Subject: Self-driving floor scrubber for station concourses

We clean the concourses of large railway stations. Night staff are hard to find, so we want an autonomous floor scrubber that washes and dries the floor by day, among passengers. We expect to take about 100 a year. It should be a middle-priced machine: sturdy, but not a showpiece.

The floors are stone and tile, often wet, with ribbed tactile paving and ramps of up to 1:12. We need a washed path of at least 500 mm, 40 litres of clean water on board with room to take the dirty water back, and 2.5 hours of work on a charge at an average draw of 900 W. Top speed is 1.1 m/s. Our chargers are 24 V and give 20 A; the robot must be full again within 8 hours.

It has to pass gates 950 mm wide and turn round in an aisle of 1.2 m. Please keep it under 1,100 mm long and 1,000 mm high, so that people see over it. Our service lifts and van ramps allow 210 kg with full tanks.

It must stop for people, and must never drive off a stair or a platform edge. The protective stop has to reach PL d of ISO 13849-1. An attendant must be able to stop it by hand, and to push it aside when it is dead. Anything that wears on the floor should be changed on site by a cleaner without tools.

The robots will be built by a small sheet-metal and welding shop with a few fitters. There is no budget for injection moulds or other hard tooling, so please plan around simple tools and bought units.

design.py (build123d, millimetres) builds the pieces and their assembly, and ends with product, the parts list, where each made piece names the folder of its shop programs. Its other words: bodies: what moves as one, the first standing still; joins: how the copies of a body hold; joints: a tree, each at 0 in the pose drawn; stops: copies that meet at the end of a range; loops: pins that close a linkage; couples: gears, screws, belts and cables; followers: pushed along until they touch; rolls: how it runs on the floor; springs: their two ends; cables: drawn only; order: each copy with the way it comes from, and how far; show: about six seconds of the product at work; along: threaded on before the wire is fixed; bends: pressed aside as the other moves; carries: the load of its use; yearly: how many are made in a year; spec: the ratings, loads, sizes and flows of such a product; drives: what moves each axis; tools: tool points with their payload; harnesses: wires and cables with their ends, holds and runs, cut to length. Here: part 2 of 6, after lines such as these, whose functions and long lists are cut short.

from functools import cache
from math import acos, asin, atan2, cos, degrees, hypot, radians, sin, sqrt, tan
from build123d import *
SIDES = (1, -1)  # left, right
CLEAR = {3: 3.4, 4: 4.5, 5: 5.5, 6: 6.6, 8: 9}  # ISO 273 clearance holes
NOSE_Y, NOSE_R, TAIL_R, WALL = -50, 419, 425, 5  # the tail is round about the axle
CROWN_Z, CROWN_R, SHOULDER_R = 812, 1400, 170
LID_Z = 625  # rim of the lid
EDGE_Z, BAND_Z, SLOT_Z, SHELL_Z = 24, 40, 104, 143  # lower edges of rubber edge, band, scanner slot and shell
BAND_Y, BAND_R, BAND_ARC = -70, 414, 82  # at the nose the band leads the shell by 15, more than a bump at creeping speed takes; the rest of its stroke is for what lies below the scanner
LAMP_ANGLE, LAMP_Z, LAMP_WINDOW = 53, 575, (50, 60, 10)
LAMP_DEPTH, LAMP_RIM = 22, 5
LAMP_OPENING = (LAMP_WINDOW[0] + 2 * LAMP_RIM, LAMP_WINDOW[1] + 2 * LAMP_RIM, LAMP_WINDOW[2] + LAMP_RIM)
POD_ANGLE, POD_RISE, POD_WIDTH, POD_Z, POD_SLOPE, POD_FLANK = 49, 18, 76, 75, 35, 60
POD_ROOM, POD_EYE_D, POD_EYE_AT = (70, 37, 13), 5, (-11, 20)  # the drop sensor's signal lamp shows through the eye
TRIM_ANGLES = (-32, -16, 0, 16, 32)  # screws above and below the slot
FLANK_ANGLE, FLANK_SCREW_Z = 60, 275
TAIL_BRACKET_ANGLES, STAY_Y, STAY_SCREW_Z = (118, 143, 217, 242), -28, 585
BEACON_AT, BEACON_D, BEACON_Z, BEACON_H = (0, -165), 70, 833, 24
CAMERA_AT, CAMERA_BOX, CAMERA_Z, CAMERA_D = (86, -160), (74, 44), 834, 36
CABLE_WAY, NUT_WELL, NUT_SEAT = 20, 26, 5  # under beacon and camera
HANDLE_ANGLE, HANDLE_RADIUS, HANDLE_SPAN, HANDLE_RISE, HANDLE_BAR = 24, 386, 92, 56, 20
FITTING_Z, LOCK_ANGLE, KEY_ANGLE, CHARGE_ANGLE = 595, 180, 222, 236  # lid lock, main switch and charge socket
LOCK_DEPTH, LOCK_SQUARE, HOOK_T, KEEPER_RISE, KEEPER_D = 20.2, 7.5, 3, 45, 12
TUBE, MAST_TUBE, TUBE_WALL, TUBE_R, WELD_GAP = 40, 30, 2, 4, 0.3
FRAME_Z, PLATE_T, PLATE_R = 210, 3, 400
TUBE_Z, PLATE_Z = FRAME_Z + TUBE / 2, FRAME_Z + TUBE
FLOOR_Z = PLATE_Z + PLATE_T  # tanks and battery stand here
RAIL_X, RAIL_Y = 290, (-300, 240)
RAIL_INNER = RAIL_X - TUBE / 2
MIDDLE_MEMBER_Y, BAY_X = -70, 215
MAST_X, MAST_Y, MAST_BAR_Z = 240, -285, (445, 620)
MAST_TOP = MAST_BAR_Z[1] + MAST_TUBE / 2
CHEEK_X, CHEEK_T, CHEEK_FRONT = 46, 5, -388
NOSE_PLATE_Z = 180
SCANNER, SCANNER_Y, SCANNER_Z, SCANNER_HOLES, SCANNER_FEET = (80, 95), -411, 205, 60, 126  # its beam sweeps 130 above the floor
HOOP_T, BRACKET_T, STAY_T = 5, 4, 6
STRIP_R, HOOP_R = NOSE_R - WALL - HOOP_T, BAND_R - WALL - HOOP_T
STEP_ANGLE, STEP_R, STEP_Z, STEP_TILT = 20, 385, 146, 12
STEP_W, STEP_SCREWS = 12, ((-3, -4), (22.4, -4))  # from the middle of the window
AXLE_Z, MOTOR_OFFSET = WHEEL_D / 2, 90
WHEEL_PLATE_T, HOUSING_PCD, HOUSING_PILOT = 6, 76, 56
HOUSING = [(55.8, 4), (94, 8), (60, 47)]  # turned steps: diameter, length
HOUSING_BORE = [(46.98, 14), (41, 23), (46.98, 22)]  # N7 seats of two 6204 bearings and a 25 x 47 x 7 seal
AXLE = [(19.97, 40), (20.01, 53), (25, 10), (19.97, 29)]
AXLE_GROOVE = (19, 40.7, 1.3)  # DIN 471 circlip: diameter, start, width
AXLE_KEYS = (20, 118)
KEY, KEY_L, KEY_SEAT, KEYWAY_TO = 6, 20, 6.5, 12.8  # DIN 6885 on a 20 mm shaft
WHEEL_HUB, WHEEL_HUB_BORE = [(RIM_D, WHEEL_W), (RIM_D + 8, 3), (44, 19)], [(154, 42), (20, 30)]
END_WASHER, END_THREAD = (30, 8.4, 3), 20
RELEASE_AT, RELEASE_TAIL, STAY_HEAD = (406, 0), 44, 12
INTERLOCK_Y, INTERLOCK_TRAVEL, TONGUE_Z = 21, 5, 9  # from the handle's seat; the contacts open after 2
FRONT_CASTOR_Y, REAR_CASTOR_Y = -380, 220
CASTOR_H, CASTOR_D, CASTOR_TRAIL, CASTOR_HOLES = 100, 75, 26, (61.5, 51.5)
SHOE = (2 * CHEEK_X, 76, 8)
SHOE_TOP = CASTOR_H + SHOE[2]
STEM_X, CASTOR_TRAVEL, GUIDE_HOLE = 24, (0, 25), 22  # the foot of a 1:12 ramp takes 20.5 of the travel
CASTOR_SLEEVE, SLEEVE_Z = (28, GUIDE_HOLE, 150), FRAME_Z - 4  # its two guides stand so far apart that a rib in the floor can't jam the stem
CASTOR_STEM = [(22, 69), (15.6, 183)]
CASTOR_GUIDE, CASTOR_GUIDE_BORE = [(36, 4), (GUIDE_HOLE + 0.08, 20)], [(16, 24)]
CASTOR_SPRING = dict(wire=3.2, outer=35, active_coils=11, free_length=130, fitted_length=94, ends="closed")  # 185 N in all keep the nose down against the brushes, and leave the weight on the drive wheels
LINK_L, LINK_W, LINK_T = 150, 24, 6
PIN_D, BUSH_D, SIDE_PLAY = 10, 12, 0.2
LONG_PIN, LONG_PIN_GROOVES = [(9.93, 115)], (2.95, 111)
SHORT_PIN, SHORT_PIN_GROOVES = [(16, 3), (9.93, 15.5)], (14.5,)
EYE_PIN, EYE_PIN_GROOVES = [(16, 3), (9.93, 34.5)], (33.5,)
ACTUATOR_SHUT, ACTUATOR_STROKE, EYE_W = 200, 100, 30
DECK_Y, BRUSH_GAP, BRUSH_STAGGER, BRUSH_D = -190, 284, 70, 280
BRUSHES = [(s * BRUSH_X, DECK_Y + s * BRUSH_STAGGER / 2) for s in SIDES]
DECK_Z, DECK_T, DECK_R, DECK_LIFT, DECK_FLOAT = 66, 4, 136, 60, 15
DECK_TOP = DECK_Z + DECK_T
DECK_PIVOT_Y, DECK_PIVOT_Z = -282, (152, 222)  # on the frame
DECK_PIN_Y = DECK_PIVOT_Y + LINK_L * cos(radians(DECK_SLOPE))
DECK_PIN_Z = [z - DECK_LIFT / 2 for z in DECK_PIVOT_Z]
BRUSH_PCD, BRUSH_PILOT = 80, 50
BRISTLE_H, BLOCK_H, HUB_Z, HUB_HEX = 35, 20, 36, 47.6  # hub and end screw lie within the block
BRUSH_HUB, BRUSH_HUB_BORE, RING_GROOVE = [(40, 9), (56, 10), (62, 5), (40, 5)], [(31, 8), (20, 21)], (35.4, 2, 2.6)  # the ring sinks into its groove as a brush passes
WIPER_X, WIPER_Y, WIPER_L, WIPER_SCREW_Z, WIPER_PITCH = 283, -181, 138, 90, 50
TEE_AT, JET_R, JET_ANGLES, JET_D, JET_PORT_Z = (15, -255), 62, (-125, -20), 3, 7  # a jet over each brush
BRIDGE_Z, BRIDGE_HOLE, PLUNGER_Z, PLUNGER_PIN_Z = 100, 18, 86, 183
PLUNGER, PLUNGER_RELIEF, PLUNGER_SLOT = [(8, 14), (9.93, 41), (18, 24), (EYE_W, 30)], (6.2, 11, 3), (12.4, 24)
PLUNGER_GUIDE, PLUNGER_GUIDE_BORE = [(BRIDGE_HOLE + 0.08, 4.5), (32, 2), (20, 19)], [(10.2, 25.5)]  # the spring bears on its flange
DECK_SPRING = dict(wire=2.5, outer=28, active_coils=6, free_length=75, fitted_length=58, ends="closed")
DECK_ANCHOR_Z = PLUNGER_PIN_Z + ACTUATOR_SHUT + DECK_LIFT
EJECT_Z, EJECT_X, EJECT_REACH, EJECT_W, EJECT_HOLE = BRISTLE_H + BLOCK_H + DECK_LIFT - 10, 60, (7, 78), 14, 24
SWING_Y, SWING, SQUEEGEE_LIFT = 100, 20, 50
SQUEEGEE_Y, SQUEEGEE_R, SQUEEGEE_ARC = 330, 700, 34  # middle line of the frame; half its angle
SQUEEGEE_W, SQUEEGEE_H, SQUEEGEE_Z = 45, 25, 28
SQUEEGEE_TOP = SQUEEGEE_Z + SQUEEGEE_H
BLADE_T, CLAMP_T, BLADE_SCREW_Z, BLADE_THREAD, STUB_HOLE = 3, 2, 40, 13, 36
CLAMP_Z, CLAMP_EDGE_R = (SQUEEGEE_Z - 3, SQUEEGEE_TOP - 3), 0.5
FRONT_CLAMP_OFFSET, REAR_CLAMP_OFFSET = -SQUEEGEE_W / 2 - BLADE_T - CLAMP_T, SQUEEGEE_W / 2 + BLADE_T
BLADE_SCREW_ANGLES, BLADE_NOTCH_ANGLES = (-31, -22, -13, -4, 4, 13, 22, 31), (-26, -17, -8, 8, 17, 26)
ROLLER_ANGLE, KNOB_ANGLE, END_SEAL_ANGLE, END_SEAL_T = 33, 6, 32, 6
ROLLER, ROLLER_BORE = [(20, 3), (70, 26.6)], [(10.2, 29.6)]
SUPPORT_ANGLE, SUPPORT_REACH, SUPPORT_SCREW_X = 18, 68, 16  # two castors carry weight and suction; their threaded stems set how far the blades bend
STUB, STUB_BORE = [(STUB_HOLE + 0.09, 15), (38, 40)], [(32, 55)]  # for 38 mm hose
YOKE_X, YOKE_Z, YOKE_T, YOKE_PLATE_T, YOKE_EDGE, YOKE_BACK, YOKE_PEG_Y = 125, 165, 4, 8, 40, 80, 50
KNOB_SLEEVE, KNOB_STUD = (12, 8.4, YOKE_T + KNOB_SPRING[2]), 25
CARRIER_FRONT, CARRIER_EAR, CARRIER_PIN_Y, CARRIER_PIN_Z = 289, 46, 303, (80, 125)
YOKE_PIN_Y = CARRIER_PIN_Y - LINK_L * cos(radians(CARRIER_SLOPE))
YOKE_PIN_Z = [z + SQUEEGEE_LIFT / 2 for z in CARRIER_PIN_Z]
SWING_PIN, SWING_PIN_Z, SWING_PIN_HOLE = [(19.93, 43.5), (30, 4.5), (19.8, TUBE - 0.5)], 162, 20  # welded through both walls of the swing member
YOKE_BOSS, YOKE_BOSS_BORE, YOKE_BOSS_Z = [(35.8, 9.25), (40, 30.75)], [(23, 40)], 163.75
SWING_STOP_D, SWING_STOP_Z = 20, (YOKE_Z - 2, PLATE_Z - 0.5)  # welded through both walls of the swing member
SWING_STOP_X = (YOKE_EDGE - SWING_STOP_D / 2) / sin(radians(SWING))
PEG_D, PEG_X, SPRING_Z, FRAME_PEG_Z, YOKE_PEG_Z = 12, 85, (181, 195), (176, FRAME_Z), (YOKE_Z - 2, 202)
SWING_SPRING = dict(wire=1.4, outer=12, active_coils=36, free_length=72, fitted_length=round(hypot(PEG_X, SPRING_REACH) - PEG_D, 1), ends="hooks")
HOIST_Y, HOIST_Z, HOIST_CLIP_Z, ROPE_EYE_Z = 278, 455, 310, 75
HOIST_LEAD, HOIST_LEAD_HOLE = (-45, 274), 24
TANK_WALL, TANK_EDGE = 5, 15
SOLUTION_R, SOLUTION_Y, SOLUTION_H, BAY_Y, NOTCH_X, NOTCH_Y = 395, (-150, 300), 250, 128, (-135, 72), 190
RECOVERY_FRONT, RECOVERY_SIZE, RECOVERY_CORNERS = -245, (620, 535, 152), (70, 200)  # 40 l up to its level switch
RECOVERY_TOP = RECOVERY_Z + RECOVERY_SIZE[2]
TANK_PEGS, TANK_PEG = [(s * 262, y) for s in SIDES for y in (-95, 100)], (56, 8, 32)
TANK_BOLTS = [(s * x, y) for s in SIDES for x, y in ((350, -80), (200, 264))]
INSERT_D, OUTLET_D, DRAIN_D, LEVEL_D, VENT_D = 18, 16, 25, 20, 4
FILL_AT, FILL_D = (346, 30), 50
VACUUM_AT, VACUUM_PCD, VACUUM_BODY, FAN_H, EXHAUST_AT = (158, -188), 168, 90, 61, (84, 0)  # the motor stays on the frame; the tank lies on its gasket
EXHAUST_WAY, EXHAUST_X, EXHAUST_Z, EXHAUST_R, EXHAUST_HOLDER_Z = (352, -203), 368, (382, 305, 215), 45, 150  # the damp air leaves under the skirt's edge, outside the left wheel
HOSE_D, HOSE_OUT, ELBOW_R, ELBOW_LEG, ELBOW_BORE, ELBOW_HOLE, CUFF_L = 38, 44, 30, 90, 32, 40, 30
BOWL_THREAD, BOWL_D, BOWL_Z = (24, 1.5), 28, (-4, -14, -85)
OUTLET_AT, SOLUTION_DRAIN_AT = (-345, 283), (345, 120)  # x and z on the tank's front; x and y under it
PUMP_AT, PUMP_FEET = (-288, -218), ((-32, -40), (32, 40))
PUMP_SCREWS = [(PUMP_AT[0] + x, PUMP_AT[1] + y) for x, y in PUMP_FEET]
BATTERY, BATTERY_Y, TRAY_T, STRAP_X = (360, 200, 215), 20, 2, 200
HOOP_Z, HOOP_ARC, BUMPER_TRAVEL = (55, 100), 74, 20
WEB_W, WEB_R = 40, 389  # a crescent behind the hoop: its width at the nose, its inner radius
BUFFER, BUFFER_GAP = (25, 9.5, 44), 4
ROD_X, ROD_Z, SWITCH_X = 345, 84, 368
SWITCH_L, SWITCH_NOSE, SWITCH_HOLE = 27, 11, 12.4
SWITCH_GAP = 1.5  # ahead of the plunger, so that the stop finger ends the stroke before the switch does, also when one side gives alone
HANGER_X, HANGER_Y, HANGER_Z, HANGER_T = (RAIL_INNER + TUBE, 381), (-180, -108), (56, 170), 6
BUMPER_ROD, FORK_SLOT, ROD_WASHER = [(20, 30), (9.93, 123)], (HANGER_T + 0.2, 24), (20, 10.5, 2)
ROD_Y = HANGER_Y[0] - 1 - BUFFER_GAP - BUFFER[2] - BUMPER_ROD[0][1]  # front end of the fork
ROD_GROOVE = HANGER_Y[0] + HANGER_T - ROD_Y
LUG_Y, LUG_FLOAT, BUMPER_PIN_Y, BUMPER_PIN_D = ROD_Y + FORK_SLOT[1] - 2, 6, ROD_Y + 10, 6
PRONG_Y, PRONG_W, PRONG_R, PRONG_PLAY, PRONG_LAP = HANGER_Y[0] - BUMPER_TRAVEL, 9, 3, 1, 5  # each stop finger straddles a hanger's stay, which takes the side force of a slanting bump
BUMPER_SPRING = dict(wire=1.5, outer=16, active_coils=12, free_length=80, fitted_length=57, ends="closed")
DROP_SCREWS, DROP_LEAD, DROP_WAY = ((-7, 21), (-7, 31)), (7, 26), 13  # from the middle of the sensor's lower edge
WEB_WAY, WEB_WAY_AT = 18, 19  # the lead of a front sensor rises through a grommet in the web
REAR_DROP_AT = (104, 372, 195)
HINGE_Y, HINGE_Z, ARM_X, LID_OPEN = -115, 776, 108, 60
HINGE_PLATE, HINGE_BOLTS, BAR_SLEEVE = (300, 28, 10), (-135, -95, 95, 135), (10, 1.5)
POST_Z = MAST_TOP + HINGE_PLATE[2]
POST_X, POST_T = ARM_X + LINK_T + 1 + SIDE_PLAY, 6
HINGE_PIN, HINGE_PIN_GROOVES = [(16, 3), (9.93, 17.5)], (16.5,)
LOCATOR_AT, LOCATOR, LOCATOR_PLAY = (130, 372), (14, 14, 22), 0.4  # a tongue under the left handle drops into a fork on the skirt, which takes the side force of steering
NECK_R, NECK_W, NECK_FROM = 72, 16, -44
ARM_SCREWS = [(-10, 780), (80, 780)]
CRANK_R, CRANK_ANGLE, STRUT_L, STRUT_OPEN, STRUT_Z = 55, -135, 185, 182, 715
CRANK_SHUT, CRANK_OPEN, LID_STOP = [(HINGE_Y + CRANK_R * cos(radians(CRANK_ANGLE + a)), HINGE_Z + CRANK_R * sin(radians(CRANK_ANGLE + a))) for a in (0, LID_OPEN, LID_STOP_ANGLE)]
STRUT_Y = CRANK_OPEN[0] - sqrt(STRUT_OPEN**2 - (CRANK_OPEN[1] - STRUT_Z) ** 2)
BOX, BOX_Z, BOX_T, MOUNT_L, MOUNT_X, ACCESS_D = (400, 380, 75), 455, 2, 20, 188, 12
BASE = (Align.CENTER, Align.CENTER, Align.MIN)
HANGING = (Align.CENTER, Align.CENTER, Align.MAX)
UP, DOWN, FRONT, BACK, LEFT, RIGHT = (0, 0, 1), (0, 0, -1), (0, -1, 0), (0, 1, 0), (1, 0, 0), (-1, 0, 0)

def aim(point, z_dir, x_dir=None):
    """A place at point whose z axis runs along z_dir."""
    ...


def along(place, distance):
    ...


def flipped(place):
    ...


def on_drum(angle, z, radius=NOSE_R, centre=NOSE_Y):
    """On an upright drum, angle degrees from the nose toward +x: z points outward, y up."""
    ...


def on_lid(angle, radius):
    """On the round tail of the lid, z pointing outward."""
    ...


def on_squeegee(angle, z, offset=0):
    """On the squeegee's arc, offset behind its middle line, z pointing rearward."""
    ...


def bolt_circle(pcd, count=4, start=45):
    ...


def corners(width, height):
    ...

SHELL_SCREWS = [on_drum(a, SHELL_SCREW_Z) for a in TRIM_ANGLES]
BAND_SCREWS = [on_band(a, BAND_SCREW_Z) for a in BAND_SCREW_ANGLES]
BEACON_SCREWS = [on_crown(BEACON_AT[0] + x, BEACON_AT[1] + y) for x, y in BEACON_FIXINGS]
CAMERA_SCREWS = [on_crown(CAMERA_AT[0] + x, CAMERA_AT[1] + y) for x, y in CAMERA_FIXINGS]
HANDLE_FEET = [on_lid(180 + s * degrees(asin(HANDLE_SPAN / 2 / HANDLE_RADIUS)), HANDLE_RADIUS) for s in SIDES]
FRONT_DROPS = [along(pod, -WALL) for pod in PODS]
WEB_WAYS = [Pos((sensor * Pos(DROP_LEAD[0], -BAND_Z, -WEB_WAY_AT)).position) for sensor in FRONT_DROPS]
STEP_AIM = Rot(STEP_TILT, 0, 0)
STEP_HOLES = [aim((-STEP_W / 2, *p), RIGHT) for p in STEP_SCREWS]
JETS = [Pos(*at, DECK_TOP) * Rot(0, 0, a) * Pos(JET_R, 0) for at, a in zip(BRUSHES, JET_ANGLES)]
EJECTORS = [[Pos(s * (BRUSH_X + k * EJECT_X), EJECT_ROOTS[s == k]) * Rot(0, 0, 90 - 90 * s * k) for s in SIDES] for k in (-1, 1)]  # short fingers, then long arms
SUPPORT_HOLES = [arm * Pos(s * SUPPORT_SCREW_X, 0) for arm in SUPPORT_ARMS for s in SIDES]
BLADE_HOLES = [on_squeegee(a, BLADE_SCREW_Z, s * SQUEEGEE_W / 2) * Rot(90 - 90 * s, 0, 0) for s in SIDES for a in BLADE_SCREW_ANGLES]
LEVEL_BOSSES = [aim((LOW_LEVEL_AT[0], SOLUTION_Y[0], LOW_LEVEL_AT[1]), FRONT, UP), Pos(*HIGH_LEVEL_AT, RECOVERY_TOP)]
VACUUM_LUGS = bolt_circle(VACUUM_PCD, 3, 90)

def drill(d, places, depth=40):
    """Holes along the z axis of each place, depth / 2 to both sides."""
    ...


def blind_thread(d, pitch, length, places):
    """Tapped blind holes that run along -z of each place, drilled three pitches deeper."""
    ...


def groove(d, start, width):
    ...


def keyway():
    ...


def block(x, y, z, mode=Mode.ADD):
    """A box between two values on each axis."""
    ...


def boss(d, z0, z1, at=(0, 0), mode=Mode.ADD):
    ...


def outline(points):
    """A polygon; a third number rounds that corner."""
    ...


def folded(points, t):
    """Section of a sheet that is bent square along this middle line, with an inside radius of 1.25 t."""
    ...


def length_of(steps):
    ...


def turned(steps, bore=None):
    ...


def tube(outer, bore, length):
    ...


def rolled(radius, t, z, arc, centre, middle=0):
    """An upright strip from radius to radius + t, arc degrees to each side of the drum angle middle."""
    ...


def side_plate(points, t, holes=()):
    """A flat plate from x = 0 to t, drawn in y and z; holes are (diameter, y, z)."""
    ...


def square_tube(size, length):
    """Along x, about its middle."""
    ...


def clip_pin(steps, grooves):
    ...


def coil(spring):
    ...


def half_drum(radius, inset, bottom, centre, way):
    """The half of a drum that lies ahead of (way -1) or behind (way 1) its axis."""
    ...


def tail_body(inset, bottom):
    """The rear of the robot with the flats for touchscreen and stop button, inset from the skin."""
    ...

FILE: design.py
@cache
def make_sensor_pod():
    width, height, depth = POD_ROOM
    with BuildPart() as pod:  # bonded to the band; z points outward from the band's lower edge
        for drop in (0, POD_RISE + 2 * WALL):
            with BuildSketch(Plane.XY.offset(POD_RISE - drop)):
                Rectangle(POD_WIDTH + 2 * drop / tan(radians(POD_FLANK)), POD_Z - BAND_Z + drop / tan(radians(POD_SLOPE)), align=(Align.CENTER, Align.MIN))
        loft(ruled=True)
        fillet([edge for edge in pod.edges() if edge.center().Y > 1 and edge.center().Z > 0], 4)
        with Locations(aim((0, 0, -BAND_R), BACK, LEFT)):
            Cylinder(BAND_R, 2 * SLOT_Z, mode=Mode.SUBTRACT)
        block((-width / 2, width / 2), (0, height), (-WALL, depth), Mode.SUBTRACT)
        drill(POD_EYE_D, [Pos(*POD_EYE_AT, POD_RISE)])
    return pod.part


@cache
def make_bumper_edge():
    return rolled(HOOP_R, HOOP_T, (EDGE_Z, HOOP_Z[0]), HOOP_ARC + 5, BAND_Y)


@cache
def make_lamp_holder():
    (width, height, corner), home = LAMP_OPENING, on_drum(0, LAMP_Z).inverse()
    with BuildPart() as holder:
        with BuildSketch():  # bonding flange
            RectangleRounded(width + 18, height + 18, corner + 9)
        extrude(amount=-WALL - 5)
        add(home * half_drum(NOSE_R, WALL, 0, NOSE_Y, -1), mode=Mode.INTERSECT)
        with BuildSketch():  # the rim lies flush in the shell
            RectangleRounded(width - 2 * SIDE_PLAY, height - 2 * SIDE_PLAY, corner - SIDE_PLAY)
        extrude(amount=-LAMP_DEPTH - 3)
        add(home * half_drum(NOSE_R, 0, 0, NOSE_Y, -1), mode=Mode.INTERSECT)
        with BuildSketch():
            RectangleRounded(*LAMP_WINDOW)
        extrude(amount=LAMP_DEPTH, both=True, mode=Mode.SUBTRACT)
        fillet(holder.faces().filter_by(GeomType.CYLINDER).sort_by(Axis.Z)[-1].inner_wires().edges(), LAMP_RIM - 1)
        drill(10.5, [Pos(0, 0, -LAMP_DEPTH)])
    return holder.part


def seat_on_crown(at, top, screws):
    """Fits the piece in hand to the crown, with pilot holes for its screws and a well for an M12 panel nut."""
    home = Pos(*at, top).inverse()
    add(home * half_drum(NOSE_R, 0, 0, NOSE_Y, -1), mode=Mode.SUBTRACT)
    drill(3.3, [home * screw for screw in screws], 30)
    boss(12.5, 0, -NUT_SEAT, mode=Mode.SUBTRACT)
    boss(NUT_WELL, -NUT_SEAT, -60, mode=Mode.SUBTRACT)


@cache
def make_beacon_base():
    with BuildPart() as base:
        boss(BEACON_D, 0, -50)
        seat_on_crown(BEACON_AT, BEACON_Z, BEACON_SCREWS)
    return base.part


@cache
def make_sensor_housing():
    with BuildPart() as housing:
        with BuildSketch():
            RectangleRounded(*CAMERA_BOX, 12)
        extrude(amount=-55)
        fillet(housing.edges().group_by(Axis.Z)[-1], 7)
        with Locations(aim((-CAMERA_BOX[0] / 2, 0, -16), RIGHT)):  # spur toward the beacon
            Cylinder(5, CAMERA_AT[0] - CAMERA_BOX[0] / 2 - BEACON_D / 2 - 0.5, align=BASE)
        seat_on_crown(CAMERA_AT, CAMERA_Z, CAMERA_SCREWS)
    return housing.part


@cache
def make_handle():
    home = on_lid(180, HANDLE_RADIUS).inverse()
    half, bar = HANDLE_SPAN / 2, HANDLE_BAR / 2
    with BuildPart() as handle:
        with BuildSketch(Plane.XZ):
            add(outline([(-half - bar - 5, -20), (half + bar + 5, -20), (half + bar - 3, HANDLE_RISE, 26), (-half - bar + 3, HANDLE_RISE, 26)]))
            add(outline([(-half + bar, -20), (half - bar, -20), (half - bar, HANDLE_RISE - 14, 12), (-half + bar, HANDLE_RISE - 14, 12)]), mode=Mode.SUBTRACT)
        extrude(amount=bar, both=True)
        fillet([e for e in handle.edges().filter_by(Plane.XZ) if e.center().Z > -19], 5)
        add(home * half_drum(TAIL_R, 0, 0, 0, 1), mode=Mode.SUBTRACT)
        drill(3.8, [home * foot for foot in HANDLE_FEET], 36)
    return handle.part


@cache
def make_lid_bridge():
    (front, z), (back, _) = ARM_SCREWS
    with BuildPart() as bridge:
        block((-ARM_X, ARM_X), (front - 12, back + 12), (z - 10, CROWN_Z))
        with BuildSketch(Plane.XY.offset(z - 10)):
            with Locations(*[(s * (ARM_X / 2 - 6), (front + back) / 2) for s in SIDES]):
                RectangleRounded(ARM_X - 24, back - front + 4, 8)
        extrude(amount=60, mode=Mode.SUBTRACT)
        add(tail_body(WALL, LID_Z - 40), mode=Mode.INTERSECT)
        drill(3.8, [aim((s * ARM_X, *p), LEFT) for s in SIDES for p in ARM_SCREWS], 32)
    return bridge.part


@cache
def make_lid_keeper():
    face = TAIL_R - LOCK_DEPTH + 4
    with BuildPart() as keeper:
        block((-30, 30), (face, TAIL_R), (LID_Z + 3, LID_Z + 35))
        add(tail_body(WALL, LID_Z - 40), mode=Mode.INTERSECT)
        with Locations(aim((0, face, FITTING_Z + KEEPER_RISE), FRONT)):
            Cylinder(KEEPER_D / 2, 12, align=BASE)
    return keeper.part


@cache
def make_lid_tongue():
    (x, y), (width, depth, drop) = LOCATOR_AT, LOCATOR
    with BuildPart() as tongue:
        block((x - 30, x + 30), (y, TAIL_R), (LID_Z + 3, LID_Z + 35))
        add(tail_body(WALL, LID_Z - 40), mode=Mode.INTERSECT)
        block((x - width / 2, x + width / 2), (y, y + depth), (LID_Z - drop, LID_Z + 3))
        chamfer(tongue.edges().group_by(Axis.Z)[0].filter_by(Axis.Y), 4)
    return tongue.part


@cache
def make_skirt_fork():
    (x, y), (width, _, drop) = LOCATOR_AT, LOCATOR
    half, top = width / 2 + LOCATOR_PLAY, LID_Z - 1
    slot = [(half, top - drop - 2), (half, top - 2), (half + 2, top)]
    with BuildPart() as fork:
        block((x - 32, x + 32), (y, TAIL_R), (top - 40, top))
        boss(2 * (TAIL_R - WALL), 0, top, mode=Mode.INTERSECT)
        with BuildSketch(Plane((x, y, 0), LEFT, FRONT)):
            add(outline(slot + [(-u, z) for u, z in slot[::-1]]))
        extrude(amount=y - TAIL_R, mode=Mode.SUBTRACT)  # open behind, as the tongue swings back while it rises
    return fork.part


@cache
def make_lock_hook():
    under = KEEPER_RISE + KEEPER_D / 2 + 1
    with BuildPart() as hook:  # swings over the keeper's peg
        with BuildSketch():
            add(outline([(-10, -10, 6), (23, -10, 10), (23, under + 12, 8), (-12, under + 12, 3), (-12, under + 3), (-6, under), (9, under, 3), (9, 10, 3), (-10, 10, 6)]))
            Rectangle(LOCK_SQUARE + 0.3, LOCK_SQUARE + 0.3, mode=Mode.SUBTRACT)
        extrude(amount=HOOK_T)
    return hook.part


@cache
def make_lid_arm():
    knee = (HINGE_Y + NECK_R * cos(radians(NECK_FROM)), HINGE_Z + NECK_R * sin(radians(NECK_FROM)))
    rise = ARM_SCREWS[0][1] - HINGE_Z
    with BuildPart() as arm:  # the gooseneck passes round the front shell's edge
        with BuildSketch(Plane.YZ):
            with BuildLine(mode=Mode.PRIVATE):
                runs = [
                    Line(CRANK_SHUT, (HINGE_Y, HINGE_Z)),
                    Line((HINGE_Y, HINGE_Z), knee),
                    CenterArc((HINGE_Y, HINGE_Z), NECK_R, NECK_FROM, degrees(asin(rise / NECK_R)) - NECK_FROM),
                    Line((HINGE_Y + sqrt(NECK_R**2 - rise**2), HINGE_Z + rise), ARM_SCREWS[1]),
                ]
            for run in runs:
                SlotArc(run, NECK_W)
            with Locations((HINGE_Y, HINGE_Z)):
                Circle(14)
                Circle(BUSH_D / 2, mode=Mode.SUBTRACT)
        extrude(amount=LINK_T)
        drill(CLEAR[5], [aim((0, *p), LEFT) for p in ARM_SCREWS])
        drill(5, [aim((0, *CRANK_SHUT), LEFT)])
    return arm.part


# ================================================================ Frame


@cache
def make_side_rail():
    return square_tube(TUBE, RAIL_Y[1] - RAIL_Y[0])


@cache
def make_front_member():
    with BuildPart() as member:
        add(square_tube(TUBE, 2 * RAIL_X + 2 * TUBE))
        for s in SIDES:  # mitred to clear the shell
            split(bisect_by=Plane((s * RAIL_X, 0, 0), z_dir=(-s, 1, 0)))
    return member.part


def cross_member():
    """A tube between the rails, with a vent in its underside."""
    with BuildPart() as member:
        add(square_tube(TUBE, 2 * RAIL_INNER))
        drill(CLEAR[5], [Pos(BAY_X, 0, -TUBE / 2)], 10)
    return member.part


@cache
def make_middle_member():
    return cross_member()


@cache
def make_swing_member():
    with BuildPart() as member:
        add(cross_member())
        drill(SWING_PIN_HOLE, [Pos()], 2 * TUBE)
        drill(SWING_STOP_D + 0.2, [Pos(s * SWING_STOP_X, 0) for s in SIDES], 2 * TUBE)
    return member.part


@cache
def make_rear_member():
    with BuildPart() as member:
        add(cross_member())
        drill(CASTOR_SLEEVE[0] + 0.2, [Pos(s * STEM_X, 0, 0) for s in SIDES], 2 * TUBE)
    return member.part


@cache
def make_mast_post():
    return square_tube(MAST_TUBE, MAST_TOP - FRAME_Z)


@cache
def make_mast_bar():
    with BuildPart() as bar:
        add(square_tube(MAST_TUBE, 2 * MAST_X - MAST_TUBE))
        drill(CLEAR[6], [aim((s * MOUNT_X, -MAST_TUBE / 2, 0), FRONT) for s in SIDES], 10)
        drill(ACCESS_D, [aim((s * MOUNT_X, MAST_TUBE / 2, 0), FRONT) for s in SIDES], 10)  # the mount's screw passes here and clamps the front wall
        drill(BAR_SLEEVE[0] + 0.2, [Pos(x, 0) for x in HINGE_BOLTS])
    return bar.part


@cache
def make_bar_sleeve():
    d, wall = BAR_SLEEVE
    return tube(d, d - 2 * wall, MAST_TUBE)  # keeps a hinge bolt from crushing the bar


@cache
def make_frame_plate():
    with BuildPart() as plate:
        with BuildSketch():
            with Locations((0, NOSE_Y / 2)):
                SlotCenterToCenter(-NOSE_Y, 2 * PLATE_R, rotation=90)
            front, bay = RAIL_Y[0] - 10, MIDDLE_MEMBER_Y - 12
            post_x, post_y = MAST_X + MAST_TUBE / 2 + WELD_GAP, MAST_Y + MAST_TUBE / 2 + WELD_GAP
            left = [(500, -500), (500, front), (post_x, front), (post_x, post_y), (BAY_X, post_y), (BAY_X, bay, 15)]
            add(outline(left + [(-x, *rest) for x, *rest in left[::-1]]), mode=Mode.SUBTRACT)
            with Locations((0, (MIDDLE_MEMBER_Y + SWING_Y) / 2)):  # over the wheel motors
                RectangleRounded(BATTERY[0] - 20, SWING_Y - MIDDLE_MEMBER_Y - 24, 15, mode=Mode.SUBTRACT)
            with Locations((0, SOLUTION_Y[1] + 100)):  # the suction hose swings here
                RectangleRounded(164, 200, 15, mode=Mode.SUBTRACT)
            with Locations((OUTLET_AT[0] - 25, PUMP_AT[1])):  # the strainer's bowl hangs through here
                SlotCenterToCenter(50, BOWL_D + 4, mode=Mode.SUBTRACT)
            with Locations((EXHAUST_WAY[0] + 25, EXHAUST_WAY[1])):
                SlotCenterToCenter(50, HOSE_OUT + 10, mode=Mode.SUBTRACT)
            with Locations((0, REAR_CASTOR_Y)):  # castor sleeves and their welds
                SlotCenterToCenter(2 * STEM_X, CASTOR_SLEEVE[0] + 10, mode=Mode.SUBTRACT)
            with Locations((0, HOIST_Y + 20)):  # rod of the squeegee actuator
                SlotCenterToCenter(40, 44, rotation=90, mode=Mode.SUBTRACT)
        extrude(amount=PLATE_T)
        drill(8, [Pos(*p) for p in TANK_BOLTS])  # M6, with room for the tank to grow
        drill(CLEAR[6], [Pos(s * STRAP_X, BATTERY_Y) for s in SIDES])
        drill(40, [Pos(*SOLUTION_DRAIN_AT)])
        drill(HOIST_LEAD_HOLE, [Pos(*HOIST_LEAD)])
        drill(CLEAR[5], [Pos(*p) for p in PUMP_SCREWS])
    return plate.part


@cache
def make_wheel_plate():
    half = HOUSING[1][0] / 2 + 1
    back, top = SWING_Y - TUBE / 2 - 6, PLATE_Z - 6
    rim = [(-half, top), (-half, AXLE_Z - half, 30), (half, AXLE_Z - half, 30), (back, FRAME_Z), (back, top)]
    return side_plate(rim, WHEEL_PLATE_T, [(HOUSING_PILOT, 0, AXLE_Z), *[(CLEAR[8], y, AXLE_Z + z) for y, z in bolt_circle(HOUSING_PCD)]])


@cache
def make_nose_cheek():
    heel, back, (low, high) = FRONT_CASTOR_Y + SHOE[1] / 2 - 4, DECK_PIVOT_Y + 16, DECK_PIVOT_Z
    rim = [(CHEEK_FRONT, SHOE_TOP), (heel, SHOE_TOP), (heel, low - 16, 4), (back, low - 16, 12), (back, high + 16, 12), (RAIL_Y[0], high + 16), (RAIL_Y[0], FRAME_Z),
           (RAIL_Y[0] - TUBE, FRAME_Z), (RAIL_Y[0] - TUBE, high + 16), (CHEEK_FRONT + 30, high + 16, 8), (CHEEK_FRONT, FRAME_Z - 10, 8)]
    return side_plate(rim, CHEEK_T, [(PIN_D, DECK_PIVOT_Y, z) for z in DECK_PIVOT_Z])


@cache
def make_castor_shoe():
    with BuildPart() as shoe:
        with BuildSketch():
            RectangleRounded(*SHOE[:2], 4)
        extrude(amount=SHOE[2])
        drill(8, [Pos(*p) for p in corners(*CASTOR_HOLES)])
    return shoe.part


@cache
def make_nose_plate():
    well, back = SCANNER[0] / 2 + 1, CHEEK_FRONT + 25
    left = [(220, -500), (220, CHEEK_FRONT), (CHEEK_X + 50, CHEEK_FRONT), (CHEEK_X + 15, back), (CHEEK_X, back), (CHEEK_X, CHEEK_FRONT), (well, CHEEK_FRONT), (well, SCANNER_Y - well, 10)]
    with BuildPart() as plate:  # the scanner is let down through its middle
        with BuildSketch():
            add(outline(left + [(-x, *rest) for x, *rest in left[::-1]]))
            with Locations((0, NOSE_Y)):
                Circle(STRIP_R, mode=Mode.INTERSECT)
        extrude(amount=BRACKET_T)
        drill(4, [Pos(s * SCANNER_FEET / 2, SCANNER_Y) for s in SIDES])
    return plate.part


@cache
def make_scanner_bracket():
    t, side, foot = TRAY_T, SCANNER[0] / 2 + 5, SCANNER_FEET / 2 + 9
    low = NOSE_PLATE_Z + BRACKET_T - SCANNER_Z + t / 2
    with BuildPart() as bracket:
        with BuildSketch(Plane.XZ):
            add(folded([(-foot, low), (-side, low), (-side, t / 2), (side, t / 2), (side, low), (foot, low)], t))
        extrude(amount=20, both=True)
        drill(CLEAR[4], [Pos(s * span / 2, 0) for s in SIDES for span in (SCANNER_HOLES, SCANNER_FEET)], 60)
        drill(24, [Pos()])
    return bracket.part


@cache
def make_shell_strip():
    with BuildPart() as strip:
        add(rolled(STRIP_R, HOOP_T, (SHELL_Z + 5, NOSE_PLATE_Z + 10), TRIM_ANGLES[-1] + 1.5, NOSE_Y))
        drill(4, SHELL_SCREWS)
    return strip.part


def shell_bracket(width, holes):
    """An angle under the frame plate; z points outward through its lowest screw."""
    t, foot = STAY_T, PLATE_Z - FLANK_SCREW_Z
    with BuildPart() as bracket:
        with BuildSketch(Plane.YZ):
            add(folded([(foot - t / 2, -44), (foot - t / 2, -t / 2), (holes[-1] + STAY_HEAD, -t / 2)], t))
        extrude(amount=width / 2, both=True)
        drill(6, [Pos(0, y) for y in holes], 3 * t)
    return bracket.part


@cache
def make_shell_bracket():
    return shell_bracket(20, [0])


@cache
def make_skirt_stay():
    return shell_bracket(36, [0, STAY_SCREW_Z - FLANK_SCREW_Z])


@cache
def make_release_tab():
    with BuildPart() as tab:  # on the head of the left stay
        block((-11, 11), (STAY_Y - RELEASE_AT[1] - 18, INTERLOCK_Y + 12), (-BRACKET_T, 0))
        fillet(tab.edges().filter_by(Axis.Z), 3)
        drill(12, [Pos()])
        drill(SWITCH_HOLE, [Pos(0, INTERLOCK_Y)])
    return tab.part


@cache
def make_step_bracket():
    with BuildPart() as bracket:  # hangs under the nose plate
        block((STEP_W / 2, STEP_W / 2 + BRACKET_T), (-8, NOSE_PLATE_Z - STEP_Z), (-16, 9))
        fillet(bracket.edges().filter_by(Axis.X).group_by(Axis.Y)[0], 3)
        drill(3, [STEP_AIM * hole for hole in STEP_HOLES])
    return bracket.part


@cache
def make_drop_bracket():
    t, top = PLATE_T, PLATE_Z - REAR_DROP_AT[2]
    with BuildPart() as bracket:
        with BuildSketch(Plane.YZ):
            add(folded([(10, -t / 2), (top - t / 2, -t / 2), (top - t / 2, -30)], t))
        extrude(amount=18, both=True)
        drill(3, [Pos(*p) for p in DROP_SCREWS], 10)
        drill(DROP_WAY, [Pos(*DROP_LEAD)], 10)
    return bracket.part


@cache
def make_bumper_hanger():
    half, web = (HANGER_Y[1] - HANGER_Y[0] - HANGER_T) / 2, HANGER_X[0] + HANGER_T / 2
    with BuildPart() as hanger:
        with BuildSketch(Plane.XY.offset(HANGER_Z[0])):
            add(folded([(HANGER_X[1], -half), (web, -half), (web, half), (HANGER_X[1], half)], HANGER_T))
        extrude(amount=HANGER_Z[1] - HANGER_Z[0])
        block((HANGER_X[0], HANGER_X[0] + HANGER_T), (2 * HANGER_T - half, half - 2 * HANGER_T), (HANGER_Z[1], PLATE_Z - 6))  # laps the rail
        drill(BUSH_D, [aim((ROD_X, 0, ROD_Z), BACK)], 100)
        drill(SWITCH_HOLE, [aim((SWITCH_X, 0, ROD_Z), BACK)], 100)
        drill(CLEAR[6], [aim((EXHAUST_X, 0, EXHAUST_HOLDER_Z), BACK)], 100)
    return hanger.part


@cache
def make_hanger_stay():
    (front, back), nose = HANGER_Y, PRONG_Y - PRONG_LAP
    return side_plate([(front - 50, FRAME_Z), (nose, ROD_Z + 14, 30), (nose, ROD_Z - 14, 6), (back - 6, ROD_Z - 14, 6), (back - 6, FRAME_Z)], HANGER_T)  # leads a bump into the rail


@cache
def make_actuator_lug():
    root, z = MAST_Y + MAST_TUBE / 2, MAST_BAR_Z[0]
    rim = [(MAST_Y - 10, z - 15), (MAST_Y - 10, z - 39, 8), (root, z - 39, 10), (DECK_Y - 30, DECK_ANCHOR_Z - 12, 10), (DECK_Y + 13, DECK_ANCHOR_Z - 12, 10), (DECK_Y + 13, DECK_ANCHOR_Z + 16, 10),
           (root, z + 11), (root, z - 15)]
    return side_plate(rim, 6, [(PIN_D, DECK_Y, DECK_ANCHOR_Z)])


@cache
def make_ejector_finger():
    return side_plate([(0, EJECT_Z, 4), (EJECT_W, EJECT_Z, 4), (EJECT_W, PLATE_Z - 6, 4), (0, PLATE_Z - 6)], BRACKET_T)


@cache
def make_ejector_arm():
    near, far = (EJECT_REACH[1] - s * EJECT_W / 2 for s in SIDES)
    return side_plate([(0, FRAME_Z + 6), (near, FRAME_Z + 6, 10), (near, EJECT_Z, 4), (far, EJECT_Z, 4), (far, PLATE_Z - 6, 20), (0, PLATE_Z - 6)], BRACKET_T)


@cache
def make_vacuum_shelf():
    root = MAST_Y + MAST_TUBE / 2 - VACUUM_AT[1]
    with BuildPart() as shelf:  # about the motor's axis; it keeps clear of the exhaust and the solution tank
        with BuildSketch():
            add(outline([(-85, root), (60, root), (85, -57, 8), (85, -30, 8), (55, -28, 4), (55, 36, 10), (12, 97, 10), (-12, 97, 10), (-85, -28, 10)]))
            Circle(VACUUM_BODY / 2 + 1, mode=Mode.SUBTRACT)
        extrude(amount=-STAY_T)
        drill(6, [Pos(*p) for p in VACUUM_LUGS])
    return shelf.part


@cache
def make_hoist_post():
    rim = [(28, FLOOR_Z), (64, FLOOR_Z), (64, HOIST_Z + 18, 20), (-13, HOIST_Z + 18, 10), (-13, HOIST_Z - 12, 10), (28, HOIST_Z - 12, 4)]
    return side_plate(rim, 6, [(PIN_D, 0, HOIST_Z), (5, 40, HOIST_CLIP_Z)])


@cache
def make_hinge_post():
    front, back = MAST_Y - HINGE_PLATE[1] / 2, RECOVERY_FRONT - 6
    rim = [(front, POST_Z), (back, POST_Z), (back, RECOVERY_TOP + 8, 10), (LID_STOP[0] + 18, LID_STOP[1] - 11, 10),
           (HINGE_Y + 13, HINGE_Z + 14, 10), (HINGE_Y - 20, HINGE_Z + 14, 20), (front, RECOVERY_TOP + 45, 25)]
    return side_plate(rim, POST_T, [(PIN_D, HINGE_Y, HINGE_Z), (12, *CRANK_SHUT), (CLEAR[6], *LID_STOP)])


@cache
def make_hinge_plate():
    with BuildPart() as plate:
        with BuildSketch():
            RectangleRounded(*HINGE_PLATE[:2], 4)
        extrude(amount=HINGE_PLATE[2])
        drill(CLEAR[6], [Pos(x, 0) for x in HINGE_BOLTS])
    return plate.part


@cache
def make_strut_post():
    rim = [(MAST_Y - 14, POST_Z), (MAST_Y + 14, POST_Z), (STRUT_Y + 11, STRUT_Z + 11, 10), (STRUT_Y - 11, STRUT_Z + 11, 10)]
    return side_plate(rim, LINK_T, [(5, STRUT_Y, STRUT_Z)])


@cache
def make_swing_pin():
    with BuildPart() as pin:
        add(turned(SWING_PIN))
        blind_thread(8, 1.25, END_THREAD, [flipped(Pos())])
    return pin.part


def peg_steps(d, ends):
    return [(d, ends[1] - ends[0])]


def hook_grooves(ends):
    return [(PEG_D - 3, z - ends[0] - 1, 2) for z in SPRING_Z]


@cache
def make_swing_stop():
    return turned(peg_steps(SWING_STOP_D, SWING_STOP_Z))


def spring_peg(ends):
    with BuildPart() as peg:
        add(turned(peg_steps(PEG_D, ends)))
        for hook in hook_grooves(ends):
            groove(*hook)
    return peg.part


@cache
def make_frame_peg():
    return spring_peg(FRAME_PEG_Z)


@cache
def make_yoke_peg():
    return spring_peg(YOKE_PEG_Z)


# ================================================================ Wheels and castors


@cache
def make_bearing_housing():
    with BuildPart() as housing:
        add(turned(HOUSING, HOUSING_BORE))
        drill(CLEAR[8], [Pos(*p) for p in bolt_circle(HOUSING_PCD)])
    return housing.part

@cache
def make_axle():
    with BuildPart() as axle:
        add(turned(AXLE))
        groove(*AXLE_GROOVE)
        with BuildSketch(Plane.YZ.offset(KEY_SEAT)):
            with Locations(*[(0, z) for z in AXLE_KEYS]):
                SlotOverall(KEY_L, KEY, rotation=90)
        extrude(amount=KEY, mode=Mode.SUBTRACT)
        blind_thread(8, 1.25, END_THREAD, [Pos(0, 0, length_of(AXLE))])
    return axle.part


@cache
def make_wheel_hub():
    with BuildPart() as hub:
        add(turned(WHEEL_HUB, WHEEL_HUB_BORE))
        keyway()
    return hub.part


@cache
def make_castor_stem():
    with BuildPart() as stem:
        add(turned(CASTOR_STEM))
        blind_thread(8, 1.25, END_THREAD, [Pos(0, 0, length_of(CASTOR_STEM))])
    return stem.part


@cache
def make_castor_sleeve():
    return tube(*CASTOR_SLEEVE)


@cache
def make_castor_guide():
    return turned(CASTOR_GUIDE, CASTOR_GUIDE_BORE)


@cache
def make_castor_spring():
    return coil(CASTOR_SPRING)


# ================================================================ Links and brush deck


@cache
def make_link():
    with BuildPart() as link:
        with BuildSketch():
            with Locations((LINK_L / 2, 0)):
                SlotCenterToCenter(LINK_L, LINK_W)
        extrude(amount=LINK_T)
        drill(BUSH_D, [Pos(0, 0), Pos(LINK_L, 0)])
    return link.part


@cache
def make_long_pin():
    return clip_pin(LONG_PIN, LONG_PIN_GROOVES)


@cache
def make_short_pin():
    return clip_pin(SHORT_PIN, SHORT_PIN_GROOVES)


@cache
def make_hinge_pin():
    return clip_pin(HINGE_PIN, HINGE_PIN_GROOVES)


@cache
def make_eye_pin():
    return clip_pin(EYE_PIN, EYE_PIN_GROOVES)


@cache
def make_deck_plate():
    side, top = WIPER_X - DECK_T / 2, WIPER_SCREW_Z + 10 - DECK_Z
    with BuildPart() as deck:
        with BuildSketch():
            with Locations((0, DECK_Y)):
                SlotCenterToCenter(BRUSH_GAP, 2 * DECK_R, rotation=degrees(asin(BRUSH_STAGGER / BRUSH_GAP)))
            with Locations((0, FRONT_CASTOR_Y)):
                Circle(CASTOR_D + 5, mode=Mode.SUBTRACT)
        extrude(amount=DECK_T)
        with BuildSketch(Plane.XZ.offset(-WIPER_Y)):
            add(folded([(-side, top), (-side, DECK_T / 2), (side, DECK_T / 2), (side, top)], DECK_T))
        extrude(amount=WIPER_L / 2, both=True)
        drill(BRUSH_PILOT + 0.3, [Pos(*p) for p in BRUSHES])
        drill(CLEAR[8], [Pos(*p) * Pos(*q) for p in BRUSHES for q in bolt_circle(BRUSH_PCD)])
        drill(12, [Pos(*TEE_AT)])
        drill(EJECT_HOLE, [root * Pos(0, reach) for roots, reach in zip(EJECTORS, EJECT_REACH) for root in roots])
        drill(10, [along(jet, -DECK_TOP) for jet in JETS])
        drill(4, [aim((s * WIPER_X, WIPER_Y + k * WIPER_PITCH, WIPER_SCREW_Z - DECK_Z), LEFT) for s in SIDES for k in (-1, 0, 1)])
    return deck.part


@cache
def make_deck_cheek():
    front, back, top = DECK_Y - 28, DECK_PIN_Y + 16, DECK_PIN_Z[1] + 16
    rim = [(front, DECK_TOP), (back, DECK_TOP), (back, top, 12), (DECK_PIN_Y - 14, top, 12), (front, BRIDGE_Z + 16, 12)]
    return side_plate(rim, CHEEK_T, [(PIN_D, DECK_PIN_Y, z) for z in DECK_PIN_Z])


@cache
def make_deck_bridge():
    with BuildPart() as bridge:
        Box(2 * (CHEEK_X - CHEEK_T), 44, CHEEK_T, align=BASE)
        drill(BRIDGE_HOLE, [Pos()])
    return bridge.part


@cache
def make_plunger():
    with BuildPart() as plunger:
        add(turned(PLUNGER))
        groove(*PLUNGER_RELIEF)
        with Locations((0, 0, length_of(PLUNGER))):
            Box(PLUNGER_SLOT[0], 2 * EYE_W, PLUNGER_SLOT[1], align=HANGING, mode=Mode.SUBTRACT)
        drill(PIN_D, [aim((0, 0, PLUNGER_PIN_Z - PLUNGER_Z), LEFT)])
    return plunger.part


@cache
def make_plunger_guide():
    return turned(PLUNGER_GUIDE, PLUNGER_GUIDE_BORE)


@cache
def make_deck_spring():
    return coil(DECK_SPRING)


@cache
def make_brush_hub():
    with BuildPart() as hub:
        add(turned(BRUSH_HUB, BRUSH_HUB_BORE))
        groove(*RING_GROOVE)
        with BuildSketch(Plane.XY.offset(BRUSH_HUB[0][1])):
            Circle(HUB_HEX)
            RegularPolygon(HUB_HEX / 2, 6, major_radius=False, mode=Mode.SUBTRACT)
        extrude(amount=BRUSH_HUB[1][1], mode=Mode.SUBTRACT)
        keyway()
    return hub.part


def wiper_plate(bottom, t):
    with BuildPart() as plate:
        block((-WIPER_L / 2, WIPER_L / 2), (bottom, 10), (0, t))
        fillet(plate.edges().filter_by(Axis.Z), 3)
        drill(CLEAR[4], [Pos(k * WIPER_PITCH, 0) for k in (-1, 0, 1)])
    return plate.part


@cache
def make_side_wiper():
    return wiper_plate(-WIPER_SCREW_Z, BLADE_T)


@cache
def make_wiper_strip():
    return wiper_plate(-14, CLAMP_T)


# ================================================================ Squeegee


@cache
def make_swing_yoke():
    side = YOKE_X - YOKE_T
    left = [(30, -32, 20), (62, YOKE_EDGE, 6), (side, YOKE_EDGE), (side, YOKE_BACK)]
    with BuildPart() as yoke:
        with BuildSketch():
            add(outline(left + [(-x, *rest) for x, *rest in left[::-1]]))
        extrude(amount=YOKE_PLATE_T)
        drill(36, [Pos()])
        drill(PEG_D + 0.2, [Pos(0, YOKE_PEG_Y)])
    return yoke.part


@cache
def make_yoke_ear():
    front, back, top, low = SWING_Y + YOKE_EDGE, SWING_Y + YOKE_BACK, YOKE_Z + YOKE_PLATE_T, YOKE_PIN_Z[0] - 14
    return side_plate([(front, top), (front, low, 10), (front + 30, low, 10), (back, YOKE_Z - 10), (back, top)], YOKE_T, [(PIN_D, YOKE_PIN_Y, z) for z in YOKE_PIN_Z])


@cache
def make_yoke_boss():
    return turned(YOKE_BOSS, YOKE_BOSS_BORE)


@cache
def make_squeegee_carrier():
    side, top = YOKE_X - YOKE_T / 2, CARRIER_PIN_Z[1] + 14 - SQUEEGEE_TOP
    with BuildPart() as carrier:
        with BuildSketch(Plane.XZ.offset(-CARRIER_FRONT)):
            add(folded([(-side, top), (-side, YOKE_T / 2), (side, YOKE_T / 2), (side, top)], YOKE_T))
        extrude(amount=-CARRIER_EAR)
        with BuildSketch():
            add(outline([(-100, CARRIER_FRONT), (100, CARRIER_FRONT), (100, SQUEEGEE_Y + 28, 20), (-100, SQUEEGEE_Y + 28, 20)]))
        extrude(amount=YOKE_T)
        with BuildSketch():
            for angle, width in ((0, HOSE_D + 2), *[(s * KNOB_ANGLE, KNOB_SLEEVE[0] + 0.6) for s in SIDES]):  # open to the rear: a snagged squeegee slips out together with its knobs
                with Locations(on_squeegee(angle, 0).position + Vector(0, 25)):
                    SlotCenterToCenter(50, width, rotation=90)
        extrude(amount=YOKE_T, mode=Mode.SUBTRACT)
        drill(PIN_D, [aim((s * side, CARRIER_PIN_Y, z - SQUEEGEE_TOP), LEFT) for s in SIDES for z in CARRIER_PIN_Z])
    return carrier.part


@cache
def make_rope_eye():
    foot = SQUEEGEE_TOP + YOKE_T
    return side_plate([(-16, foot), (16, foot), (10, ROPE_EYE_Z + 10, 8), (-10, ROPE_EYE_Z + 10, 8)], YOKE_T, [(CLEAR[8], 0, ROPE_EYE_Z)])


def squeegee_strip(offset, t, z):
    return rolled(SQUEEGEE_R + offset, t, z, SQUEEGEE_ARC, SQUEEGEE_Y - SQUEEGEE_R, 180)


@cache
def make_squeegee_frame():
    with BuildPart() as frame:  # rolled from flat bar
        add(squeegee_strip(-SQUEEGEE_W / 2, SQUEEGEE_W, (SQUEEGEE_Z, SQUEEGEE_TOP)))
        drill(STUB_HOLE, [Pos(0, SQUEEGEE_Y, BLADE_SCREW_Z)])
        drill(8, [Pos(on_squeegee(s * a, BLADE_SCREW_Z).position) for s in SIDES for a in (KNOB_ANGLE, ROLLER_ANGLE)])
        drill(6, SUPPORT_HOLES, 3 * SQUEEGEE_H)
        blind_thread(5, 0.8, BLADE_THREAD, BLADE_HOLES)
    return frame.part


def clamped_strip(offset, t, z):
    with BuildPart() as strip:
        add(squeegee_strip(offset, t, z))
        drill(CLEAR[5], [on_squeegee(a, BLADE_SCREW_Z, offset) for a in BLADE_SCREW_ANGLES])
    return strip.part


@cache
def make_front_blade():
    offset = -SQUEEGEE_W / 2 - BLADE_T
    with BuildPart() as blade:
        add(clamped_strip(offset, BLADE_T, (0, SQUEEGEE_TOP - 1)))
        with Locations(*[on_squeegee(a, 0, offset) for a in BLADE_NOTCH_ANGLES]):  # water and air enter here
            Box(8, 20, 20, mode=Mode.SUBTRACT)
    return blade.part


@cache
def make_rear_blade():
    return clamped_strip(SQUEEGEE_W / 2, BLADE_T, (0, SQUEEGEE_TOP - 1))


def clamp_band(offset):
    with BuildPart() as band:  # rolled from round-edge strip
        add(clamped_strip(offset, CLAMP_T, CLAMP_Z))
        rims = band.edges().filter_by(GeomType.CIRCLE).group_by(Axis.Z)
        fillet(rims[0] + rims[-1], CLAMP_EDGE_R)
    return band.part


@cache
def make_front_clamp_band():
    return clamp_band(FRONT_CLAMP_OFFSET)


@cache
def make_rear_clamp_band():
    return clamp_band(REAR_CLAMP_OFFSET)


@cache
def make_end_seal():
    with BuildPart() as seal:  # shuts the channel between the blades, so that the air enters by the notches
        Box(SQUEEGEE_W - 0.1, SQUEEGEE_Z - 1, END_SEAL_T, align=(Align.CENTER, Align.MAX, Align.CENTER))
    return seal.part


@cache
def make_suction_stub():
    return turned(STUB, STUB_BORE)


@cache
def make_end_roller():
    return turned(ROLLER, ROLLER_BORE)


@cache
def make_support_arm():
    half, tip = SUPPORT_SCREW_X + 10, SUPPORT_REACH + 13
    with BuildPart() as arm:  # reaches ahead of the blades, which wipe out the castor's track
        with BuildSketch():
            add(outline([(-half, -12, 4), (half, -12, 4), (half, 12, 10), (12, tip, 10), (-12, tip, 10), (-half, 12, 10)]))
        extrude(amount=LINK_T)
        drill(CLEAR[6], [Pos(s * SUPPORT_SCREW_X, 0) for s in SIDES])
        drill(8, [Pos(0, SUPPORT_REACH)])
    return arm.part


@cache
def make_swing_spring():
    return coil(SWING_SPRING)


# ================================================================ Bumper mounts


@cache
def make_bumper_hoop():
    with BuildPart() as hoop:
        add(rolled(HOOP_R, HOOP_T, HOOP_Z, HOOP_ARC, BAND_Y))
        drill(4, BAND_SCREWS)
        drill(3, [sensor * Pos(*p) for sensor in FRONT_DROPS for p in DROP_SCREWS])
        drill(DROP_WAY, [sensor * Pos(*DROP_LEAD) for sensor in FRONT_DROPS])
    return hoop.part


@cache
def make_bumper_web():
    room = BUFFER[0] / 2 + 3.5
    switch_y = PRONG_Y + HANGER_T - SWITCH_NOSE - 1 - SWITCH_GAP
    stay_x, slot_w, slot_l = HANGER_X[0] - HANGER_T / 2, HANGER_T + 2 * PRONG_PLAY, PRONG_LAP + BUMPER_TRAVEL + PRONG_R
    heel, prong = ROD_X - room - 11, stay_x - slot_w / 2 - PRONG_W  # the strainer bowl passes beside the heel
    with BuildPart() as web:  # each end lies in a rod's fork; one finger there works the switch, the other slides on the stay and ends the stroke
        with BuildSketch() as plan:
            with Locations((0, BAND_Y)):
                Circle(HOOP_R)
            with Locations((0, BAND_Y - HOOP_R + WEB_W + WEB_R)):
                Circle(WEB_R, mode=Mode.SUBTRACT)
            split(bisect_by=Plane((0, LUG_Y, 0), z_dir=FRONT))
            for s in SIDES:
                end = [(heel, ROD_Y - 40), (BAND_R, ROD_Y - 40), (BAND_R, switch_y), (ROD_X + room, switch_y, 2), (ROD_X + room, LUG_Y, 3), (ROD_X - room, LUG_Y, 3), (ROD_X - room, PRONG_Y), (prong, PRONG_Y, 2), (prong, LUG_Y, 6), (heel, ROD_Y, 6)]
                add(outline([(s * x, *rest) for x, *rest in end]))
            with Locations((0, BAND_Y)):
                Circle(HOOP_R, mode=Mode.INTERSECT)
            with Locations(*[(s * stay_x, PRONG_Y) for s in SIDES]):
                RectangleRounded(slot_w, 2 * slot_l, PRONG_R, mode=Mode.SUBTRACT)
            with Locations(*[(s * ROD_X, BUMPER_PIN_Y) for s in SIDES]):  # slotted across, so that no side force reaches the rods
                SlotCenterToCenter(LUG_FLOAT, BUMPER_PIN_D + 0.2, mode=Mode.SUBTRACT)
        extrude(plan.sketch, amount=HANGER_T / 2, both=True)
        drill(WEB_WAY, WEB_WAYS)
    return web.part


@cache
def make_bumper_rod():
    with BuildPart() as rod:
        add(clip_pin(BUMPER_ROD, [ROD_GROOVE]))
        Box(FORK_SLOT[0], 2 * BUMPER_ROD[0][0], FORK_SLOT[1], align=BASE, mode=Mode.SUBTRACT)
        drill(BUMPER_PIN_D, [aim((0, 0, BUMPER_PIN_Y - ROD_Y), LEFT)])
    return rod.part


@cache
def make_bumper_spring():
    return coil(BUMPER_SPRING)


# ================================================================ Tanks and battery mount


def tank_pegs(z, grow, mode):
    """Four cones that locate one tank on the other."""
    d, h, slope = TANK_PEG
    r = d / 2 + grow * tan(radians(slope / 2))
    with Locations(*[(*p, z + grow) for p in TANK_PEGS]):
        Cone(r, r - h / tan(radians(slope)), h, align=BASE, mode=mode)


@cache
def solution_body(inset):
    """A horseshoe round the battery, notched for the rear castor, the squeegee actuator and the drain."""
    with BuildPart() as tank:
        with BuildSketch(Plane.XY.offset(inset)) as plan:
            with Locations((0, NOSE_Y / 2)):
                SlotCenterToCenter(-NOSE_Y, 2 * (SOLUTION_R - inset), rotation=90)
            with Locations((0, sum(SOLUTION_Y) / 2)):
                Rectangle(1000, SOLUTION_Y[1] - SOLUTION_Y[0] - 2 * inset, mode=Mode.INTERSECT)
            for (right, left), y in (((-BAY_X, BAY_X), BAY_Y - 200), (NOTCH_X, NOTCH_Y + 200)):
                with Locations(((left + right) / 2, y)):
                    RectangleRounded(left - right + 2 * inset, 400 + 2 * inset, TANK_EDGE + inset, mode=Mode.SUBTRACT)
            rows = plan.vertices().group_by(Axis.Y)
            fillet(rows[0] + rows[-1], TANK_EDGE + 5 - inset)
        extrude(amount=SOLUTION_H - 2 * inset)
        fillet(tank.edges().filter_by(Plane.XY), TANK_EDGE - inset)
        tank_pegs(SOLUTION_H, -inset, Mode.ADD)
    return tank.part


@cache
def make_solution_tank():
    with BuildPart() as tank:
        add(solution_body(0))
        add(solution_body(TANK_WALL), mode=Mode.SUBTRACT)
        drill(FILL_D, [Pos(*FILL_AT, SOLUTION_H)], 14)
        drill(INSERT_D, [Pos(*p) for p in TANK_BOLTS], 14)
        drill(DRAIN_D, [Pos(*SOLUTION_DRAIN_AT)], 14)
        drill(OUTLET_D, [aim((OUTLET_AT[0], SOLUTION_Y[0], OUTLET_AT[1] - FLOOR_Z), FRONT)], 14)
        drill(LEVEL_D, [Pos(0, 0, -FLOOR_Z) * LEVEL_BOSSES[0]], 14)
    return tank.part


def tank_plan(half, ends, radii, inset):
    left = [(half - inset, y + s * inset, r - inset) for y, r, s in zip(ends, radii, SIDES)]
    return outline(left + [(-x, *rest) for x, *rest in left[::-1]])
